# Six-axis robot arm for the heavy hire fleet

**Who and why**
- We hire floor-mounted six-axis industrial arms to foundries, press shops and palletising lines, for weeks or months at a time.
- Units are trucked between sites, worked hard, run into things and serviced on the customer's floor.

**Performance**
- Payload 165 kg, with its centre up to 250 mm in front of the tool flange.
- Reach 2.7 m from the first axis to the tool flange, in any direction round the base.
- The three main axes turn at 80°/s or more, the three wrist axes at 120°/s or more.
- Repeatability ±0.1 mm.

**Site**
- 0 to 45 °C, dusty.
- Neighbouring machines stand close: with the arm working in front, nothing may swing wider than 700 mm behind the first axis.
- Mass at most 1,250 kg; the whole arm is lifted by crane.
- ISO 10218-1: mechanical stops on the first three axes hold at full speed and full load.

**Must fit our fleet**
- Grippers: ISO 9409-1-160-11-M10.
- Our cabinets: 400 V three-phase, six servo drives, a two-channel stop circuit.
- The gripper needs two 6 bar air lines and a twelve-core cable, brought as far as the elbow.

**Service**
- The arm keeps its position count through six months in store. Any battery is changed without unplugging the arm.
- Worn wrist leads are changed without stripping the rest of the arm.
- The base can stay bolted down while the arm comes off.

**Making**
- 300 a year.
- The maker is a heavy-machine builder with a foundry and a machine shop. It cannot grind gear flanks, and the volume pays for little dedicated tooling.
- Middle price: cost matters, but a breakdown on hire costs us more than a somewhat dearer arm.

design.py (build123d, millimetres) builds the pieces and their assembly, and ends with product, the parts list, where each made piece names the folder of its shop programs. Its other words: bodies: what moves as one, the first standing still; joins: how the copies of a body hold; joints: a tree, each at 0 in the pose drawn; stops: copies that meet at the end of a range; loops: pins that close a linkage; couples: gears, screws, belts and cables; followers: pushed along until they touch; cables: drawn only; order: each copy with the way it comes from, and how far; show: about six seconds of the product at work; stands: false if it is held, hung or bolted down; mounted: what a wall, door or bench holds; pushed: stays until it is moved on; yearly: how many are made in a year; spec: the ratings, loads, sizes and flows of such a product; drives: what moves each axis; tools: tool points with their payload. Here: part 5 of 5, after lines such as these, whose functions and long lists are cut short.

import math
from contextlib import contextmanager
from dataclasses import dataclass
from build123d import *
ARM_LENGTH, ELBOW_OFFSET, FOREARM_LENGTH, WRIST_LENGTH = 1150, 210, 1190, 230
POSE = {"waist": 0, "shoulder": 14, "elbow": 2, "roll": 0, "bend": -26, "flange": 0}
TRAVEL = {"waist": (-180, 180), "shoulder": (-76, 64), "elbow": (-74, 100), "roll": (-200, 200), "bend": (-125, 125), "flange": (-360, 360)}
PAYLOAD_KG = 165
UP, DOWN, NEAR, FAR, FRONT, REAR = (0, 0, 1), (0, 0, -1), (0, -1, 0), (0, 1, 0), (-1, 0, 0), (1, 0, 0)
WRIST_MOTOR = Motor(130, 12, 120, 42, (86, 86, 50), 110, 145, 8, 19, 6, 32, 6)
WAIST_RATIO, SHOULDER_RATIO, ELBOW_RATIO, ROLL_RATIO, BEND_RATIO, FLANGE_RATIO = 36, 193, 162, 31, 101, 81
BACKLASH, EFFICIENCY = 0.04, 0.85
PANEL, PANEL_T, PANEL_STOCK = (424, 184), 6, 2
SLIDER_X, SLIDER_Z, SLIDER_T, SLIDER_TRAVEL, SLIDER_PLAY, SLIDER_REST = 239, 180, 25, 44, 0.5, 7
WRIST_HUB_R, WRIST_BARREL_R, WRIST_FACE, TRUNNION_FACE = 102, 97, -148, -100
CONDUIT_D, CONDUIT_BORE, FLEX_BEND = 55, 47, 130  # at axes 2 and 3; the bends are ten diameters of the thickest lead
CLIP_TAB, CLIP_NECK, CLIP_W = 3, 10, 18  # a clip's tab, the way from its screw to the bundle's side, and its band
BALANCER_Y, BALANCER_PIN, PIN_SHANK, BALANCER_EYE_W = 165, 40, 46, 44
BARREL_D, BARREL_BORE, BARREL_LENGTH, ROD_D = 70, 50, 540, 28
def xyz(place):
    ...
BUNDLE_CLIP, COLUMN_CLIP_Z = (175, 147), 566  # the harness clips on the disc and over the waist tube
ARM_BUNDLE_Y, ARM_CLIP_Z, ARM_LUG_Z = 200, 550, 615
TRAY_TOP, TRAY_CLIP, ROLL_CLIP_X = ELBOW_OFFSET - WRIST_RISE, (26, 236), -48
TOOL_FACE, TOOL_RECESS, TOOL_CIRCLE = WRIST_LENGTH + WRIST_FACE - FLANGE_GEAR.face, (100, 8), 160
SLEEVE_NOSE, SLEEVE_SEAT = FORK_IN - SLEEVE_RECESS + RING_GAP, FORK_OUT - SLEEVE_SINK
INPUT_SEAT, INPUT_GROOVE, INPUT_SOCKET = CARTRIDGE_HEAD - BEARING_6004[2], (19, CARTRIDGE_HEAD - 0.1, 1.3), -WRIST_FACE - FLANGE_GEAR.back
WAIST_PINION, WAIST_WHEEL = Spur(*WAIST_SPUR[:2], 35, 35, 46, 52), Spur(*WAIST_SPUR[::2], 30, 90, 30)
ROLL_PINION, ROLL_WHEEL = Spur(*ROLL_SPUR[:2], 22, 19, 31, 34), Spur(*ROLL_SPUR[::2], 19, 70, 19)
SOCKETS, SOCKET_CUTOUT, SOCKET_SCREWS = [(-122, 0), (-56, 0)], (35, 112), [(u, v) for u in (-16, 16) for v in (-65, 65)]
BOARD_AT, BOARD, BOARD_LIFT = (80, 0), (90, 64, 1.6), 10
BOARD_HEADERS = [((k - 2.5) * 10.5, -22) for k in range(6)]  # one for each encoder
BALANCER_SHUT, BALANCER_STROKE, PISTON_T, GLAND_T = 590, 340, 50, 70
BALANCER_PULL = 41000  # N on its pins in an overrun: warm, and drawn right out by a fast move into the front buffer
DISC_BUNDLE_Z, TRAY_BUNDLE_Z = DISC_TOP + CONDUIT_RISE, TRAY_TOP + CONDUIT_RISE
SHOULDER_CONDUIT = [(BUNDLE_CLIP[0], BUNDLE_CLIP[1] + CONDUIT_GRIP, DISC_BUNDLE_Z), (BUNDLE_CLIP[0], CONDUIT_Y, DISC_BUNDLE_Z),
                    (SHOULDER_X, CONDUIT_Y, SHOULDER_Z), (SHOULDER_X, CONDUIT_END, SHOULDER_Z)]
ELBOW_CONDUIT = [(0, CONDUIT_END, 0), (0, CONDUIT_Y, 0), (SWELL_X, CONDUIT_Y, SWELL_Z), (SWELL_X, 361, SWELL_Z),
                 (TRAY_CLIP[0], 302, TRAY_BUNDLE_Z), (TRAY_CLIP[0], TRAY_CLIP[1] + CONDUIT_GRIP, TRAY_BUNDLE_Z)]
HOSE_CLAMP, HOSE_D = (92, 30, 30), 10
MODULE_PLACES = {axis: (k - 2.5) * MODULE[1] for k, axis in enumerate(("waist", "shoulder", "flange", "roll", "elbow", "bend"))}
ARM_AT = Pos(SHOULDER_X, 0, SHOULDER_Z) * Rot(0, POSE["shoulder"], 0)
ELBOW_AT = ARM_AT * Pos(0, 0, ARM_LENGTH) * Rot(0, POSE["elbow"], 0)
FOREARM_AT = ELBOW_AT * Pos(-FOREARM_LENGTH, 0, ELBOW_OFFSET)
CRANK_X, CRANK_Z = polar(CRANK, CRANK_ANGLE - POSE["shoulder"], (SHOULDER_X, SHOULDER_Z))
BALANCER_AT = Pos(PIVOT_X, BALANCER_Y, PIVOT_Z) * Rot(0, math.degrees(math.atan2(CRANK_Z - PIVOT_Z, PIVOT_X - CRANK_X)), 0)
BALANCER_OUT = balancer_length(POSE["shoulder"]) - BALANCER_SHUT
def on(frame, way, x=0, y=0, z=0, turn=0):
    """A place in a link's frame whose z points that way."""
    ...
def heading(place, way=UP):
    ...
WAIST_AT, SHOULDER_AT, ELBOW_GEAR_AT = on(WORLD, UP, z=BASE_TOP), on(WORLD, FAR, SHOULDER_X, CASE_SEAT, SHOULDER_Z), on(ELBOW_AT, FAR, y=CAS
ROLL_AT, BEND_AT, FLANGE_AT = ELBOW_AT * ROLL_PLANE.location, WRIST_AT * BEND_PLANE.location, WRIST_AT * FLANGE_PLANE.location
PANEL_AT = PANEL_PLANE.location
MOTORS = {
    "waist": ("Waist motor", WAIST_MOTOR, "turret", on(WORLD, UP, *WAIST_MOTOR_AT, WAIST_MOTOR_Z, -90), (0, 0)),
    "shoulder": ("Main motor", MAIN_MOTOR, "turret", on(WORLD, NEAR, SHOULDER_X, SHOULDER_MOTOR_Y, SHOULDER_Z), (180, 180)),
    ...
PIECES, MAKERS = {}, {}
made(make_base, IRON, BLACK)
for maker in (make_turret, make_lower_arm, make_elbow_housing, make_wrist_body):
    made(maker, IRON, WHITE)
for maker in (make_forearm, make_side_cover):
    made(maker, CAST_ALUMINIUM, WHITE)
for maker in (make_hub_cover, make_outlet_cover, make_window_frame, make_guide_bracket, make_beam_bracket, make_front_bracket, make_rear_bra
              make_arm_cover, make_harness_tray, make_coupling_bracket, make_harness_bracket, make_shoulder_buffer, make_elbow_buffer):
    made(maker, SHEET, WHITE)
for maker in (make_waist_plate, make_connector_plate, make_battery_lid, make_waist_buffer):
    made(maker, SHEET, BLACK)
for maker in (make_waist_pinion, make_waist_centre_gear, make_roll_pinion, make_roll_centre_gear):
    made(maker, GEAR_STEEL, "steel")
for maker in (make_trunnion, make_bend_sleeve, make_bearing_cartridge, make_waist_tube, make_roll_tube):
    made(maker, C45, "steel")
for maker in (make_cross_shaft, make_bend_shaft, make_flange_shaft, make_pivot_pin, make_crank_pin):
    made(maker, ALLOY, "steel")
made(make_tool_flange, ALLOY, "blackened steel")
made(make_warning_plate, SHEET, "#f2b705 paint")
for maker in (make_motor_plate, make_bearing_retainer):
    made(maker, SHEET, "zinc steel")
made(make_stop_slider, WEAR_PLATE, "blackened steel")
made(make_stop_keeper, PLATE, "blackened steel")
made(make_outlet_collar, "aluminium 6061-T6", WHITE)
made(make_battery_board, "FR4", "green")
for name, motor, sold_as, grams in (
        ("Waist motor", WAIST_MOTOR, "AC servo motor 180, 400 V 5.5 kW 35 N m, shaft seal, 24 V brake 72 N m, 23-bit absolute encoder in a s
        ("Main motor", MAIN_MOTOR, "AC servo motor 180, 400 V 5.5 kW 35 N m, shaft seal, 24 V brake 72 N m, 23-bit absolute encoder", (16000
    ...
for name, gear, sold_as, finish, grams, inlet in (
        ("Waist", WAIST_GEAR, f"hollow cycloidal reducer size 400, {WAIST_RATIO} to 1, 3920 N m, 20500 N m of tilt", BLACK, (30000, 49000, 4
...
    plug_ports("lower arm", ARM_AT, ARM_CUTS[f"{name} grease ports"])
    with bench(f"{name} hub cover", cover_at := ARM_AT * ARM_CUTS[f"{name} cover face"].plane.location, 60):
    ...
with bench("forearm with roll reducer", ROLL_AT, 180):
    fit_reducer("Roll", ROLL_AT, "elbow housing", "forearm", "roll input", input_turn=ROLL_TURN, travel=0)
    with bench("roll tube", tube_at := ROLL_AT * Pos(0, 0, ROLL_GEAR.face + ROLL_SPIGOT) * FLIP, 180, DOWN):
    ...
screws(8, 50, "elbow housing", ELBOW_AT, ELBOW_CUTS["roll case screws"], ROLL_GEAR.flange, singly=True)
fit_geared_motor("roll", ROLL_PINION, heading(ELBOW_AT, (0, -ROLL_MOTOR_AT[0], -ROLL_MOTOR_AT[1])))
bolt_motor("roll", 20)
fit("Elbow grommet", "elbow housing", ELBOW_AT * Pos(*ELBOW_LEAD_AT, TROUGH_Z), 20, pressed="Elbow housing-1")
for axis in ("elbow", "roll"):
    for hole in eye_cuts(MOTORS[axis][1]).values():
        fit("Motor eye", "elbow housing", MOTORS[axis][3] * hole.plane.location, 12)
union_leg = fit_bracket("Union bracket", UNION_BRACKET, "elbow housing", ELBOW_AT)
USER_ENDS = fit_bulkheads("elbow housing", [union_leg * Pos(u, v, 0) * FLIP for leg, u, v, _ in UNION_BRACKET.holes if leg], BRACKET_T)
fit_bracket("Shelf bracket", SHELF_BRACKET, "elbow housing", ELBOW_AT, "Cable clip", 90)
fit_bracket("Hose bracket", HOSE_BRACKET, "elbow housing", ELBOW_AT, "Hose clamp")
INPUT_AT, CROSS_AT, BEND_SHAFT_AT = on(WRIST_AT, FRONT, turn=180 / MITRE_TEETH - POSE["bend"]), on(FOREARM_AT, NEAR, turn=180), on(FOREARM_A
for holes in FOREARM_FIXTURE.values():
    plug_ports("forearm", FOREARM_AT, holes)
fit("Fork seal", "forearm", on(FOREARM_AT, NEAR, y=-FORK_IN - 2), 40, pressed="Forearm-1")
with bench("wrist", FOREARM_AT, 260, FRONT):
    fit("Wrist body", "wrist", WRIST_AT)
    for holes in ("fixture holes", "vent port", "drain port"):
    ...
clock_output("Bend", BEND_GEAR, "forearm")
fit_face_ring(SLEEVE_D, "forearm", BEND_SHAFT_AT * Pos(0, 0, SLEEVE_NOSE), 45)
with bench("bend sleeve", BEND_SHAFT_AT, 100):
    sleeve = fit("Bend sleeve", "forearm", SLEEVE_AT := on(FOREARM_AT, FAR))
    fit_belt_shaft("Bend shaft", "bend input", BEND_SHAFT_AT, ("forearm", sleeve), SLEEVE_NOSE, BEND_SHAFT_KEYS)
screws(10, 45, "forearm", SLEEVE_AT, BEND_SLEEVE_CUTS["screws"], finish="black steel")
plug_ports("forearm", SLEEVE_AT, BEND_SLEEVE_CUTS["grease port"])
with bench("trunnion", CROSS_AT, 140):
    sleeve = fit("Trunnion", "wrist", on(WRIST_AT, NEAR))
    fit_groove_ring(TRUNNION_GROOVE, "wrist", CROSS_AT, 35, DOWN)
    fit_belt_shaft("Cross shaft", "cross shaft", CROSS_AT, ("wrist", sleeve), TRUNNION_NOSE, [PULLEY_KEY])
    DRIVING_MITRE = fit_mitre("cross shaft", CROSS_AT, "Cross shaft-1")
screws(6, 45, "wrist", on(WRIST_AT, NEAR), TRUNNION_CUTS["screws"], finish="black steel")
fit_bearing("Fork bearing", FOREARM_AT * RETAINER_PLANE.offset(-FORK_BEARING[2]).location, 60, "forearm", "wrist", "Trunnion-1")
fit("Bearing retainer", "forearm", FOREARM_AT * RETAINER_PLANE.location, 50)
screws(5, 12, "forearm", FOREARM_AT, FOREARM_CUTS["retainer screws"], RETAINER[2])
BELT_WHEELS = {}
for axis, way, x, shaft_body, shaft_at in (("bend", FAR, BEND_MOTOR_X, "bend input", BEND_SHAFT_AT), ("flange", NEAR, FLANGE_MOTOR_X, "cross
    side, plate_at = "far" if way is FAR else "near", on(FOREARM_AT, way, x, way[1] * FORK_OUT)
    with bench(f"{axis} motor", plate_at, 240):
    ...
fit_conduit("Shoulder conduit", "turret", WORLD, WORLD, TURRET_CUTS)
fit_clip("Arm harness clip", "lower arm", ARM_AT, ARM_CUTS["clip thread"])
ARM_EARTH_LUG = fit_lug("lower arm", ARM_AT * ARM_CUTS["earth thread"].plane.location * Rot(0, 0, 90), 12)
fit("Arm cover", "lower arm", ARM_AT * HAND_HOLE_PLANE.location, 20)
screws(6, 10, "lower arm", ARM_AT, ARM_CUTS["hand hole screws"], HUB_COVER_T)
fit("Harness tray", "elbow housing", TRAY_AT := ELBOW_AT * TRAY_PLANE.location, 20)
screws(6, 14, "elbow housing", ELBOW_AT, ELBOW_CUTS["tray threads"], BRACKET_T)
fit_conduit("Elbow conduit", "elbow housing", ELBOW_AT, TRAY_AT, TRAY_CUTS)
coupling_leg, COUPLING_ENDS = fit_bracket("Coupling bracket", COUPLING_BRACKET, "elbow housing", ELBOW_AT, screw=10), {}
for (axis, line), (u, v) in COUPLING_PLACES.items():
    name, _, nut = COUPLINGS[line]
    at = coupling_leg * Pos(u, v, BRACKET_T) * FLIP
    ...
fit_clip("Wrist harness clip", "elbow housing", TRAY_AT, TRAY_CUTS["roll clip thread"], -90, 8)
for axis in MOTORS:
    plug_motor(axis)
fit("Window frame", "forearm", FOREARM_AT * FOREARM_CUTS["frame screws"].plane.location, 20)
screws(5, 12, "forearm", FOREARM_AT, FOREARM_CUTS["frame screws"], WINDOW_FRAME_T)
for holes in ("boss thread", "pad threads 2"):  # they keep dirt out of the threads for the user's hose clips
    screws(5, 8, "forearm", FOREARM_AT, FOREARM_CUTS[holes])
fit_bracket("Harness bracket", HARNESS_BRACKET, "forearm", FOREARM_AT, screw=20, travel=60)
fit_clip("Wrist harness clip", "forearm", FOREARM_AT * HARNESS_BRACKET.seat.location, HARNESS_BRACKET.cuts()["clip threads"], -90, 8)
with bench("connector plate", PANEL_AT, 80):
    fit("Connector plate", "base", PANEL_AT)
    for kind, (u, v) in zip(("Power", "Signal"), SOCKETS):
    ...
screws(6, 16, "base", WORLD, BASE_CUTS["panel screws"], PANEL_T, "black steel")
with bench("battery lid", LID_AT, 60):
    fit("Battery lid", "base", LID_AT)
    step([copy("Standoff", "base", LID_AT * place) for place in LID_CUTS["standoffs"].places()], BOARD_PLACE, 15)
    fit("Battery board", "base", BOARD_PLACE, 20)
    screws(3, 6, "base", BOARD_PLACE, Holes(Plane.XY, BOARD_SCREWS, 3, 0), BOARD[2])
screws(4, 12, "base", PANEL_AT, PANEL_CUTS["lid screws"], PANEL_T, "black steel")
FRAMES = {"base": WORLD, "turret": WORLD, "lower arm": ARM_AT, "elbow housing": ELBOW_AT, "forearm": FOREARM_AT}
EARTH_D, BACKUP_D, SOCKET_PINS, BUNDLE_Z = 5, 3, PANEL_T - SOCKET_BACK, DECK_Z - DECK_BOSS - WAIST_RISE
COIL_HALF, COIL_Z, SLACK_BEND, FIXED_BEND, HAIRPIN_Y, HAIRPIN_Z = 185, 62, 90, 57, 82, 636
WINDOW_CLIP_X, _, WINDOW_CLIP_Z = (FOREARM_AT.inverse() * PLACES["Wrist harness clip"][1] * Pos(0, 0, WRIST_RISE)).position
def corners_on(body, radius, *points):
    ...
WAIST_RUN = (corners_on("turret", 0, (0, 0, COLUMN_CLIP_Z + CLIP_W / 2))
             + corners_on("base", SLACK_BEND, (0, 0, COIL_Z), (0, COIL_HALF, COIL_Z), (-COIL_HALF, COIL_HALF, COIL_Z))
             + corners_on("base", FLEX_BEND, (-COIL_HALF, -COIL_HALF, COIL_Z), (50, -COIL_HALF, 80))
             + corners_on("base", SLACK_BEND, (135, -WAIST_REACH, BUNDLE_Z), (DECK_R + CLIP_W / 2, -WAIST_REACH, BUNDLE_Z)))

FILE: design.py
ARM_RUN = (WAIST_RUN[:1] + corners_on("turret", FIXED_BEND, (0, 0, HAIRPIN_Z), (90, HAIRPIN_Y, HAIRPIN_Z), (BUNDLE_CLIP[0], HAIRPIN_Y, DISC_BUNDLE_Z))
           + corners_on("turret", FLEX_BEND, *SHOULDER_CONDUIT[1:-1])
           + corners_on("lower arm", FLEX_BEND, (0, ARM_BUNDLE_Y, 0), (0, ARM_BUNDLE_Y, ARM_LENGTH))
           + corners_on("elbow housing", FLEX_BEND, *ELBOW_CONDUIT[1:-1], (TRAY_CLIP[0], TRAY_CLIP[1] - CLIP_W / 2, TRAY_BUNDLE_Z)))
EARTH_RUN = [corner for corner in ARM_RUN if corner[0] == "turret"] + corners_on("lower arm", FLEX_BEND, (0, ARM_BUNDLE_Y, 0), (0, ARM_BUNDLE_Y, ARM_CLIP_Z + CLIP_W / 2))
WRIST_RUN = (corners_on("elbow housing", 0, (ROLL_CLIP_X + CLIP_W / 2, 0, ELBOW_OFFSET))
             + corners_on("forearm", SLACK_BEND, (730, 0, 0), (600, 0, WINDOW_CLIP_Z), (WINDOW_CLIP_X - CLIP_W / 2, 0, WINDOW_CLIP_Z)))


def spot(body, *point):
    return (FRAMES[body] * Pos(*point)).position


def bends(points, radii):
    """Where a line through the points enters and leaves each rounded corner, and its direction there."""
    for before, corner, after, radius in zip(points, points[1:], points[2:], radii):
        a, b = (corner - before).normalized(), (after - corner).normalized()
        reach = radius * math.tan(math.radians(a.get_angle(b) / 2))
        yield (corner - a * reach, a), (corner + b * reach, b)


def strand(run, lay):
    """The points of one cable in a run of the bundle. Lay: where it lies off the bundle's middle at the start."""
    bodies, corners, radii = zip(*run)
    points = [spot(body, *corner) for body, corner in zip(bodies, corners)]
    aside = Vector(heading(FRAMES[bodies[0]], lay))
    way = [(bodies[0], points[0] + aside, (points[1] - points[0]).normalized())]
    for body, ((start, a), (end, b)) in zip(bodies[1:], bends(points, radii[1:])):
        way.append((body, start + aside, a))
        aside = aside.rotate(Axis((0, 0, 0), a.cross(b)), a.get_angle(b))
        way.append((body, end + aside, b))
    return way + [(bodies[-1], points[-1] + aside, b)]


def in_bundle(lays, onward=ARM_RUN):
    """From the clip in the base to that in the column or, with a second lay, to the end of the next run."""
    rising = [(body, point, -direction) for body, point, direction in reversed(strand(WAIST_RUN, (*lays[0], 0)))]
    return rising + [point for lay in lays[1:] for point in strand(onward, (*lay, 0))[2:]]


def cable(d, way, finish="black rubber"):
    return {"d": d, "finish": finish, "through": [[body, xyz(point), xyz(direction)] for body, point, direction in way]}


def rounded(body, points, d):
    """A wire's way through the points, from the first to the last."""
    turns = [end for bend in bends(points, [3.3 * d] * len(points)) for end in bend]
    return [(body, *end) for end in [(points[0], (points[1] - points[0]).normalized()), *turns, (points[-1], (points[-1] - points[-2]).normalized())]]


def branch(way, corners, end, d):
    """A cable's way, led on round corners of its last link to its end."""
    body, start, direction = way[-1]
    first, *others = [spot(body, *p) for p in corners]
    return way + rounded(body, [start, start + direction * direction.dot(first - start), *others, end], d)[1:]


def lead_size(axis, line):
    return 6 if line else 9 if MOTORS[axis][1] is WRIST_MOTOR else 13


def from_module(axis, line, lays):
    """Line 0 is power and brake, line 1 the encoder: from its module in the socket along the bundle."""
    return [("base", *behind_panel((SOCKETS[line][0], MODULE_PLACES[axis], SOCKET_PINS)), Vector(FRONT)), *in_bundle(lays)]


def motor_cable(axis, line, lays, corners):
    d = lead_size(axis, line)
    return cable(d, branch(from_module(axis, line, lays), corners, PLUG_ENDS[axis][line], d))


def wrist_cables(axis, line, lays, on_tray, corners):
    """The lead to the coupling on the tray, and the short one from there to the motor."""
    d, (socket, plug), onward = lead_size(axis, line), COUPLING_ENDS[axis, line], strand(WRIST_RUN, (0, *lays[2]))
    out, (_, entry, forward) = Vector(heading(ELBOW_AT, NEAR)), onward[0]
    to_clip = rounded("elbow housing", [plug, plug + out * on_tray[0], entry - forward * on_tray[1], entry], d)
    return [cable(d, from_module(axis, line, lays[:2]) + [("elbow housing", socket, out)]), cable(d, branch(to_clip + onward[1:], corners, PLUG_ENDS[axis][line], d))]


def user_line(k, lays, clamp_x):
    """An air hose or the user's cable: from the connector plate, along the bundle and through the hose clamp, to the union bracket."""
    start, end, shared = USER_STARTS[k], USER_ENDS[k], in_bundle(lays)
    entry, (_, y, z) = shared[0][1], (ELBOW_AT.inverse() * Pos(end)).position
    clamp_z = (ELBOW_AT.inverse() * PLACES["Hose clamp"][0]).position.Z + HOSE_CLAMP[2] / 2
    in_base = rounded("base", [start, Vector(322 + 11 * k, start.Y, start.Z), Vector(255 + 11 * k, entry.Y, entry.Z), entry], HOSE_D)
    corners = [(TRAY_CLIP[0], TRAY_CLIP[1] - 28, TRAY_BUNDLE_Z), (clamp_x, 160 - 8 * k, clamp_z), (clamp_x, -70, clamp_z), (clamp_x - 90, y, z)]
    return cable(HOSE_D, branch(in_base[:-1] + shared, corners, end, HOSE_D), "light grey plastic")


def backup_tail(k, axis):
    """The battery pair of an encoder's lead. It leaves the jacket at the module, and loops to a header of its own so that the battery lid can come out."""
    module, header, deep = (SOCKETS[1][0] + 12, MODULE_PLACES[axis]), (BOARD_AT[0] + BOARD_HEADERS[k][0], -BOARD_HEADERS[k][1]), -40 - 4 * k
    return cable(BACKUP_D, rounded("base", behind_panel((*module, SOCKET_PINS), (*module, deep), (header[0] - 40, module[1], deep), (*header, deep), (*header, PANEL_T - BOARD_LIFT - BOARD[2])), BACKUP_D))


def behind_panel(*points):
    return [(PANEL_AT * Pos(*p)).position for p in points]


def from_lug(mouth, rise):
    """Out of a lug's tube, and up from its face."""
    return [(mouth * Pos(*p)).position for p in ((0, 0, 0), (24, 0, 0), (24, 0, rise))]

CABLES = [
    motor_cable("waist", 0, [(3.5, -14)], [(0, 0, 618), (122, 26, 644), (144, 32, 555), (144, -296.5, 555)]),
    motor_cable("waist", 1, [(13, -12)], [(0, 0, 598), (100, -15, 598), (144, 9.5, 568), (144, -90, 568), (135, -260, 595)]),
    motor_cable("shoulder", 0, [(-13.5, -5)], [(0, 0, 630), (-100, 36, 606), (-72, 30, 500), (-72, -120, 500), (-86, -205, 490), (-170, -210, 510)]),
    motor_cable("shoulder", 1, [(-6.5, -16.5)], [(0, 0, 598), (-62, -12, 598), (-72, 0, 513), (-72, -90, 513), (-66, -235, 532), (-207, -235, 535)]),
    motor_cable("elbow", 0, [(14, 3.5), (10.5, 1)], [(0, 200, 0), (-60, 150, 208), (-200, 110, 199), (-200, -15, 199), (-200, -15, 140), (-230, -15, 14), (-133, -28, 14)]),
    motor_cable("elbow", 1, [(10.5, 14.5), (10, 10.5)], [(0, 185, 0), (-60, 135, 204), (-188, 95, 190), (-188, -4, 190), (-188, -4, 140), (-214, -2, 42), (-186, -20, 42), (-118, -24, 42), (-103, -150, 50)]),
    motor_cable("roll", 0, [(5, -3), (3, -12.5)], [(0, 198, 0), (-49, 155, 336)]),
    motor_cable("roll", 1, [(-3, -5), (-4.5, -13.5)], [(0, 205, 0), (-27, 150, 332)]),
    *wrist_cables("bend", 0, [(3, 6), (-1, 3), (-3.5, -3.5)], (55, 14), [(465, 0, 0), (385, 14, -94), (385, -58, -84), (452, -42, -60)]),
    *wrist_cables("bend", 1, [(-5.5, -10.5), (-11.5, -8.5), (-4.5, 4.5)], (66, 24), [(470, 0, 0), (436, -14, -78), (436, -64, -78), (462, -64, -56)]),
    *wrist_cables("flange", 0, [(-5.5, 3), (-4.5, -5.5), (3.5, 3.5)], (66, 20), [(470, 0, 0), (405, 42, -60)]),
    *wrist_cables("flange", 1, [(12, -6), (3, -5), (4.5, -4.5)], (58, 14), [(476, 0, 0), (440, 45, -85), (395, 64, -56)]),
    user_line(0, [(-14.5, 6.5), (-12.5, 0)], 102),
    user_line(1, [(-7.5, 14), (-8, 9.5)], 87),
    user_line(2, [(2.5, 15.5), (2, 12)], 72),
    # Earth: from the power socket to the connector plate, from there to the base, and along the bundle to the lower arm
    cable(EARTH_D, rounded("base", from_lug(PANEL_LUGS[0], 66) + behind_panel((SOCKETS[0][0], 47, -69), (SOCKETS[0][0], 47, SOCKET_PINS)), EARTH_D)),
    cable(EARTH_D, rounded("base", from_lug(PANEL_LUGS[1], 100) + from_lug(BASE_LUG, 50)[::-1], EARTH_D)),
    cable(EARTH_D, rounded("base", from_lug(PANEL_LUGS[2], 30), EARTH_D) + in_bundle([(17.5, -5), (12.5, -8)], EARTH_RUN)
          + [("lower arm", ARM_EARTH_LUG.position, Vector(heading(ARM_AT)))]),
    *[backup_tail(k, axis) for k, axis in enumerate(MODULE_PLACES)],
]


# ================================================================ joints
SLIDER_RANGE = [-SLIDER_REST, 2 * SLIDER_TRAVEL - SLIDER_REST]


def hinge(name, link, moves, place, way=UP):
    """An axis's range is the controller's safety-rated limit; the buffers of axes 1 to 3 stand 2 degrees behind it."""
    limits = {"range": [end - POSE[name] for end in TRAVEL[name]]} if name in TRAVEL else {}
    return {"name": name, "type": "hinge", "on": link, "moves": moves, "at": xyz(place), "axis": heading(place, way), **limits}


def drive(axis, ratio, reducer_torque, speed, **more):
    """Rated and peak torque are the lesser of what the motor gives through its gearing and what the reducer bears."""
    rated, peak = (11.5, 29) if MOTORS[axis][1] is WRIST_MOTOR else (35, 102)
    return {"joint": axis, "by": DRIVEN_BY[axis], "rated": round(min(rated * ratio * EFFICIENCY, reducer_torque)),
            "peak": round(min(peak * ratio * EFFICIENCY, 2.5 * reducer_torque)), "speed": speed, "brake": True, **more}


def geared(follows, axis, ratio, output="carrier"):
    name = axis.capitalize()
    return {"follows": follows, "drive": axis, "ratio": ratio, "between": [f"{name} reducer input-1", f"{name} reducer {output}-1"], "unit": True}


def copies(piece):
    shape = MAKERS[piece]()
    return [place * shape for place in PLACES[piece]]


if __name__ == "__main__":
    assembly = Compound(children=[
        *copies("Base"),  # Base
        *copies("Waist seal"),  # Waist seal
        *copies("Waist buffer"),  # Waist buffer
        *copies("Screw M6x100"),  # Screw M6x100
        *copies("Stop slider"),  # Stop slider
        *copies("Stop keeper"),  # Stop keeper
        *copies("Screw M12x40"),  # Screw M12x40
        *copies("Dowel 8x20"),  # Dowel 8x20
        *copies("Waist reducer case"),  # Waist reducer case
        *copies("Waist reducer carrier"),  # Waist reducer carrier
        *copies("Waist reducer input"),  # Waist reducer input
        *copies("Waist O-ring"),  # Waist O-ring
        *copies("Screw M12x55"),  # Screw M12x55
        *copies("Dowel 10x40"),  # Dowel 10x40
        *copies("Waist plate"),  # Waist plate
        *copies("O-ring 275"),  # O-ring 275
        *copies("Key 12x8x28"),  # Key 12x8x28
        *copies("Waist centre gear"),  # Waist centre gear
        *copies("Turret"),  # Turret
        *copies("Screw M12x80"),  # Screw M12x80
        *copies("Waist tube"),  # Waist tube
        *copies("Waist liner"),  # Waist liner
        *copies("O-ring 65"),  # O-ring 65
        *copies("Screw M5x16"),  # Screw M5x16
        *copies("Port plug"),  # Port plug
        *copies("O-ring 109"),  # O-ring 109
        *copies("Waist motor stator"),  # Waist motor stator
        *copies("Waist motor rotor"),  # Waist motor rotor
        *copies("Waist motor brake"),  # Waist motor brake
        *copies("Waist motor encoder"),  # Waist motor encoder
        *copies("Key 10x8x36"),  # Key 10x8x36
        *copies("Waist pinion"),  # Waist pinion
        *copies("End washer M12"),  # End washer M12
        *copies("Screw M12x30"),  # Screw M12x30
        *copies("Outlet collar"),  # Outlet collar
        *copies("Outlet cover"),  # Outlet cover
        *copies("Screw M5x30"),  # Screw M5x30
        *copies("Eye bolt"),  # Eye bolt
        *copies("Warning plate"),  # Warning plate
        *copies("Guide bracket"),  # Guide bracket
        *copies("Guide clip"),  # Guide clip
        *copies("Screw M5x8"),  # Screw M5x8
        *copies("Screw M6x14"),  # Screw M6x14
        *copies("Beam bracket"),  # Beam bracket
        *copies("Cable clip"),  # Cable clip
        *copies("Front bracket"),  # Front bracket
        *copies("Rear bracket"),  # Rear bracket
        *copies("Harness clip"),  # Harness clip
        *copies("Screw M5x12"),  # Screw M5x12
        *copies("Earth lug"),  # Earth lug
        *copies("Washer M5"),  # Washer M5
        *copies("Turret grommet"),  # Turret grommet
        *copies("Shoulder buffer"),  # Shoulder buffer
        *copies("Screw M6x16"),  # Screw M6x16
        *copies("Shoulder reducer case"),  # Shoulder reducer case
        *copies("Shoulder reducer carrier"),  # Shoulder reducer carrier
        *copies("Shoulder reducer input"),  # Shoulder reducer input
        *copies("Shoulder O-ring"),  # Shoulder O-ring
        *copies("Screw M12x45"),  # Screw M12x45
        *copies("Main motor stator"),  # Main motor stator
        *copies("Main motor rotor"),  # Main motor rotor
        *copies("Main motor brake"),  # Main motor brake
        *copies("Main motor encoder"),  # Main motor encoder
        *copies("Pivot pin"),  # Pivot pin
        *copies("Dowel 10x30"),  # Dowel 10x30
        *copies("Lower arm"),  # Lower arm
        *copies("Screw M16x50"),  # Screw M16x50
        *copies("Balancer barrel"),  # Balancer barrel
        *copies("Balancer rod"),  # Balancer rod
        *copies("Crank pin"),  # Crank pin
        *copies("Circlip"),  # Circlip
        *copies("Elbow housing"),  # Elbow housing
        *copies("Elbow buffer"),  # Elbow buffer
        *copies("Tube seal"),  # Tube seal
        *copies("Elbow reducer case"),  # Elbow reducer case
        *copies("Elbow reducer carrier"),  # Elbow reducer carrier
        *copies("Elbow reducer input"),  # Elbow reducer input
        *copies("Elbow O-ring"),  # Elbow O-ring
        *copies("Hub cover"),  # Hub cover
        *copies("Conduit swivel"),  # Conduit swivel
        *copies("Swivel nut"),  # Swivel nut
        *copies("Screw M6x10"),  # Screw M6x10
        *copies("Roll reducer case"),  # Roll reducer case
        *copies("Roll reducer carrier"),  # Roll reducer carrier
        *copies("Roll reducer input"),  # Roll reducer input
        *copies("Roll reducer cup"),  # Roll reducer cup
        *copies("Roll reducer cone"),  # Roll reducer cone
        *copies("Roll O-ring"),  # Roll O-ring
        *copies("Roll tube"),  # Roll tube
        *copies("Roll liner"),  # Roll liner
        *copies("O-ring 47"),  # O-ring 47
        *copies("Forearm"),  # Forearm
        *copies("Screw M12x110"),  # Screw M12x110
        *copies("Key 10x8x16"),  # Key 10x8x16
        *copies("Roll centre gear"),  # Roll centre gear
        *copies("Screw M8x50"),  # Screw M8x50
        *copies("O-ring 105"),  # O-ring 105
        *copies("Wrist motor stator"),  # Wrist motor stator
        *copies("Wrist motor rotor"),  # Wrist motor rotor
        *copies("Wrist motor brake"),  # Wrist motor brake
        *copies("Wrist motor encoder"),  # Wrist motor encoder
        *copies("Key 6x6x20"),  # Key 6x6x20
        *copies("Roll pinion"),  # Roll pinion
        *copies("End washer M6"),  # End washer M6
        *copies("Button screw"),  # Button screw
        *copies("Screw M8x20"),  # Screw M8x20
        *copies("Elbow grommet"),  # Elbow grommet
        *copies("Motor eye"),  # Motor eye
        *copies("Union bracket"),  # Union bracket
        *copies("Air union"),  # Air union
        *copies("Union nut"),  # Union nut
        *copies("User socket"),  # User socket
        *copies("Shelf bracket"),  # Shelf bracket
        *copies("Hose bracket"),  # Hose bracket
        *copies("Hose clamp"),  # Hose clamp
        *copies("Screw M5x35"),  # Screw M5x35
        *copies("Fork seal"),  # Fork seal
        *copies("Wrist body"),  # Wrist body
        *copies("Bearing cartridge"),  # Bearing cartridge
        *copies("Flange shaft"),  # Flange shaft
        *copies("Shaft bearing outer ring"),  # Shaft bearing outer ring
        *copies("Shaft bearing inner ring"),  # Shaft bearing inner ring
        *copies("Wave washer"),  # Wave washer
        *copies("Input bearing outer ring"),  # Input bearing outer ring
        *copies("Input bearing inner ring"),  # Input bearing inner ring
        *copies("Shaft circlip"),  # Shaft circlip
        *copies("Mitre shim"),  # Mitre shim
        *copies("Key 5x5x20"),  # Key 5x5x20
        *copies("Mitre gear"),  # Mitre gear
        *copies("Set screw"),  # Set screw
        *copies("Screw M5x20"),  # Screw M5x20
        *copies("Flange reducer case"),  # Flange reducer case
        *copies("Flange reducer carrier"),  # Flange reducer carrier
        *copies("Flange reducer input"),  # Flange reducer input
        *copies("Flange O-ring"),  # Flange O-ring
        *copies("Screw M8x35"),  # Screw M8x35
        *copies("Tool flange"),  # Tool flange
        *copies("Screw M10x25"),  # Screw M10x25
        *copies("Bend reducer case"),  # Bend reducer case
        *copies("Bend reducer carrier"),  # Bend reducer carrier
        *copies("Bend reducer input"),  # Bend reducer input
        *copies("Bend O-ring"),  # Bend O-ring
        *copies("O-ring 71"),  # O-ring 71
        *copies("Bend sleeve"),  # Bend sleeve
        *copies("Shaft seal"),  # Shaft seal
        *copies("Bend shaft"),  # Bend shaft
        *copies("Pulley bearing outer ring"),  # Pulley bearing outer ring
        *copies("Pulley bearing inner ring"),  # Pulley bearing inner ring
        *copies("Screw M10x45"),  # Screw M10x45
        *copies("Trunnion"),  # Trunnion
        *copies("O-ring 59"),  # O-ring 59
        *copies("Cross shaft"),  # Cross shaft
        *copies("Screw M6x45"),  # Screw M6x45
        *copies("Fork bearing outer ring"),  # Fork bearing outer ring
        *copies("Fork bearing inner ring"),  # Fork bearing inner ring
        *copies("Bearing retainer"),  # Bearing retainer
        *copies("Motor plate"),  # Motor plate
        *copies("Bend belt"),  # Bend belt
        *copies("Pulley"),  # Pulley
        *copies("Washer M6"),  # Washer M6
        *copies("Screw M6x20"),  # Screw M6x20
        *copies("Side cover"),  # Side cover
        *copies("Flange belt"),  # Flange belt
        *copies("Clip spacer"),  # Clip spacer
        *copies("Arm harness clip"),  # Arm harness clip
        *copies("Conduit clip"),  # Conduit clip
        *copies("Shoulder conduit"),  # Shoulder conduit
        *copies("Arm cover"),  # Arm cover
        *copies("Harness tray"),  # Harness tray
        *copies("Elbow conduit"),  # Elbow conduit
        *copies("Coupling bracket"),  # Coupling bracket
        *copies("Power coupling socket"),  # Power coupling socket
        *copies("Coupling nut"),  # Coupling nut
        *copies("Power coupling plug"),  # Power coupling plug
        *copies("Encoder coupling socket"),  # Encoder coupling socket
        *copies("Encoder coupling plug"),  # Encoder coupling plug
        *copies("Wrist harness clip"),  # Wrist harness clip
        *copies("Encoder plug"),  # Encoder plug
        *copies("Power plug"),  # Power plug
        *copies("Wrist power plug"),  # Wrist power plug
        *copies("Window frame"),  # Window frame
        *copies("Harness bracket"),  # Harness bracket
        *copies("Connector plate"),  # Connector plate
        *copies("Power socket"),  # Power socket
        *copies("Power module"),  # Power module
        *copies("Signal socket"),  # Signal socket
        *copies("Signal module"),  # Signal module
        *copies("Screw M4x10"),  # Screw M4x10
        *copies("Battery lid"),  # Battery lid
        *copies("Standoff"),  # Standoff
        *copies("Battery board"),  # Battery board
        *copies("Screw M3x6"),  # Screw M3x6
        *copies("Screw M4x12"),  # Screw M4x12
    ])

product = {
    "name": "Six-axis industrial robot arm, 165 kg, 2.7 m",
    "yearly": 300,
    "pieces": PIECES,
    "bodies": BODIES,
    "joins": JOINS,
    "joints": [
        hinge("waist", "base", "turret", WAIST_AT),
        hinge("shoulder", "turret", "lower arm", SHOULDER_AT),
        hinge("elbow", "lower arm", "elbow housing", ELBOW_GEAR_AT),
        hinge("roll", "elbow housing", "forearm", ROLL_AT),
        hinge("bend", "forearm", "wrist", on(FOREARM_AT, FAR)),
        hinge("flange", "wrist", "tool flange", FLANGE_AT),
        hinge("waist input", "turret", "waist input", WAIST_AT),
        hinge("roll input", "elbow housing", "roll input", ROLL_AT),
        hinge("bend input", "forearm", "bend input", BEND_SHAFT_AT * Pos(0, 0, SLEEVE_SEAT)),
        hinge("flange input", "wrist", "flange input", INPUT_AT * Pos(0, 0, INPUT_SEAT)),
        hinge("cross shaft", "wrist", "cross shaft", CROSS_AT * Pos(0, 0, -TRUNNION_FACE)),
        *[hinge(f"{axis} rotor", link, f"{axis} rotor", place, DOWN) for axis, (_, _, link, place, _) in MOTORS.items()],
        {"name": "stop slider", "type": "slide", "on": "base", "moves": "stop slider", "at": xyz(SLIDER_AT), "axis": NEAR, "range": SLIDER_RANGE},
        hinge("balancer swing", "turret", "balancer barrel", BALANCER_AT, FAR),
        {"name": "balancer stroke", "type": "slide", "on": "balancer barrel", "moves": "balancer rod", "at": xyz(BALANCER_AT * Pos(-BARREL_LENGTH, 0, 0)),
         "axis": heading(BALANCER_AT, FRONT), "range": [-BALANCER_OUT, BALANCER_STROKE - BALANCER_OUT]},
    ],
    "stops": [{"joint": "stop slider", "at": at, "between": ["Stop slider-1", f"Waist buffer-{k + 1}"]} for k, at in enumerate(SLIDER_RANGE)],
    "followers": [{"joint": "stop slider", "between": ["Stop slider-1", "Turret-1"], "pushed": True}],
    "loops": [{"between": ["balancer rod", "lower arm"], "at": [CRANK_X, BALANCER_Y, CRANK_Z], "axis": FAR}],

    "couples": [
        geared("waist input", "waist", WAIST_RATIO),
        {"follows": "waist rotor", "drive": "waist input", "ratio": WAIST_WHEEL.teeth / WAIST_PINION.teeth, "between": ["Waist pinion-1", "Waist centre gear-1"]},
        geared("shoulder rotor", "shoulder", SHOULDER_RATIO),
        geared("elbow rotor", "elbow", -ELBOW_RATIO),
        geared("roll input", "roll", ROLL_RATIO),
        {"follows": "roll rotor", "drive": "roll input", "ratio": -ROLL_WHEEL.teeth / ROLL_PINION.teeth, "between": ["Roll pinion-1", "Roll centre gear-1"]},
        geared("bend input", "bend", -BEND_RATIO, "case"),
        {"follows": "bend rotor", "drive": "bend input", "between": BELT_WHEELS["bend"], "belt": "Bend belt-1"},
        geared("flange input", "flange", FLANGE_RATIO),
        {"follows": "cross shaft", "drive": "flange input", "ratio": -1, "between": [DRIVING_MITRE, DRIVEN_MITRE]},
        {"follows": "flange rotor", "drive": "cross shaft", "between": BELT_WHEELS["flange"], "belt": "Flange belt-1"},
    ],
    "drives": [
        drive("waist", WAIST_RATIO * WAIST_WHEEL.teeth / WAIST_PINION.teeth, 3920, 80),  # held down by the controller, for the sake of its stop
        drive("shoulder", SHOULDER_RATIO, 4900, 92),  # the balancer carries most of the weight and payload
        drive("elbow", ELBOW_RATIO, 4900, 110),
        drive("roll", ROLL_RATIO * ROLL_WHEEL.teeth / ROLL_PINION.teeth, 980, 140),
        drive("bend", BEND_RATIO, 980, 170),
        drive("flange", FLANGE_RATIO, 600, 220, **{"with": "bend"}),
    ],
    "tools": [{"on": "Tool flange-1", "at": xyz(TOOL_AT * Pos(0, 0, TOOL_FACE)), "payload_kg": PAYLOAD_KG}],
    # Rails. All but the backup come fused from the separate cabinet, whose two-channel stop circuit cuts the drives and the brake supply:
    #   motor power  400 V three-phase from six drives, through the power socket (40 A contacts)
    #   brakes       24 V, 1.5 A for axes 1 to 3 and 0.9 A for axes 4 to 6, one output each, through the power socket
    #   encoders     5 V, 0.15 A each, from the drives' encoder inputs, through the signal socket
    #   backup       3.6 V, 0.4 mA, from the lithium cell, through the board's diode and 100 ohm resistor, to six headers; each encoder's lead plugs its battery pair into one
    #   user         24 V, 1.5 A a core, from the cabinet's I/O, by a 10 mm cable of twelve cores between the two user sockets; two 10 mm air hoses run with it
    #   earth        6 mm2 from the power socket to connector plate, base and lower arm; turret, elbow housing and forearm through the earth cores of their motors
    # Axes 1 to 3: drive to motor and brake by a 13 mm cable, 4 x 4 + 2 x 0.75 mm2, 21 A rated and 52 A for 3 s, which the contacts bear for that time.
    # Axes 4 to 6: drive to motor and brake by a 9 mm cable, 4 x 1.5 + 2 x 0.5 mm2, 8 A rated and 20 A for 3 s. The leads of axes 5 and 6 are coupled on the elbow's tray.
    # Each encoder, which also reads its winding's temperature, has a 6 mm cable of three screened pairs: data, 5 V and battery.
    "cables": CABLES,
    "order": ORDER,
    "show": [
        {"move": {"waist": -45, "shoulder": -52, "elbow": -4, "bend": -24}, "seconds": 1.4},
        {"move": {"shoulder": -18, "elbow": 4, "bend": -66, "flange": 90}, "seconds": 1},
        {"move": {"waist": 30, "shoulder": -40, "elbow": 45, "roll": 120, "bend": 70, "flange": -120}, "seconds": 2},
        {"move": {axis: 0 for axis in POSE}, "seconds": 1.8},
    ],
    "stands": False,
    "mounted": ["Base-1"],
    "spec": {"grams": 1100000, "volts": 400, "mates": [["Tool flange-1", "PCD 160"]],
             "flows": [{"of": "air", "bar": 6, "in": xyz(inlet * Pos(0, 0, 54)), "out": xyz(outlet * Pos(0, 0, 54)), "bore": 6}
                       for outlet, inlet in zip(PLACES["Air union"][:2], PLACES["Air union"][2:])],
             "loads": [{"on": "Tool flange-1", "newtons": round(PAYLOAD_KG * 9.81), "way": DOWN},
                       {"on": "Pivot pin-1", "newtons": BALANCER_PULL, "way": FRONT, "at": xyz(BALANCER_AT)}]},
}
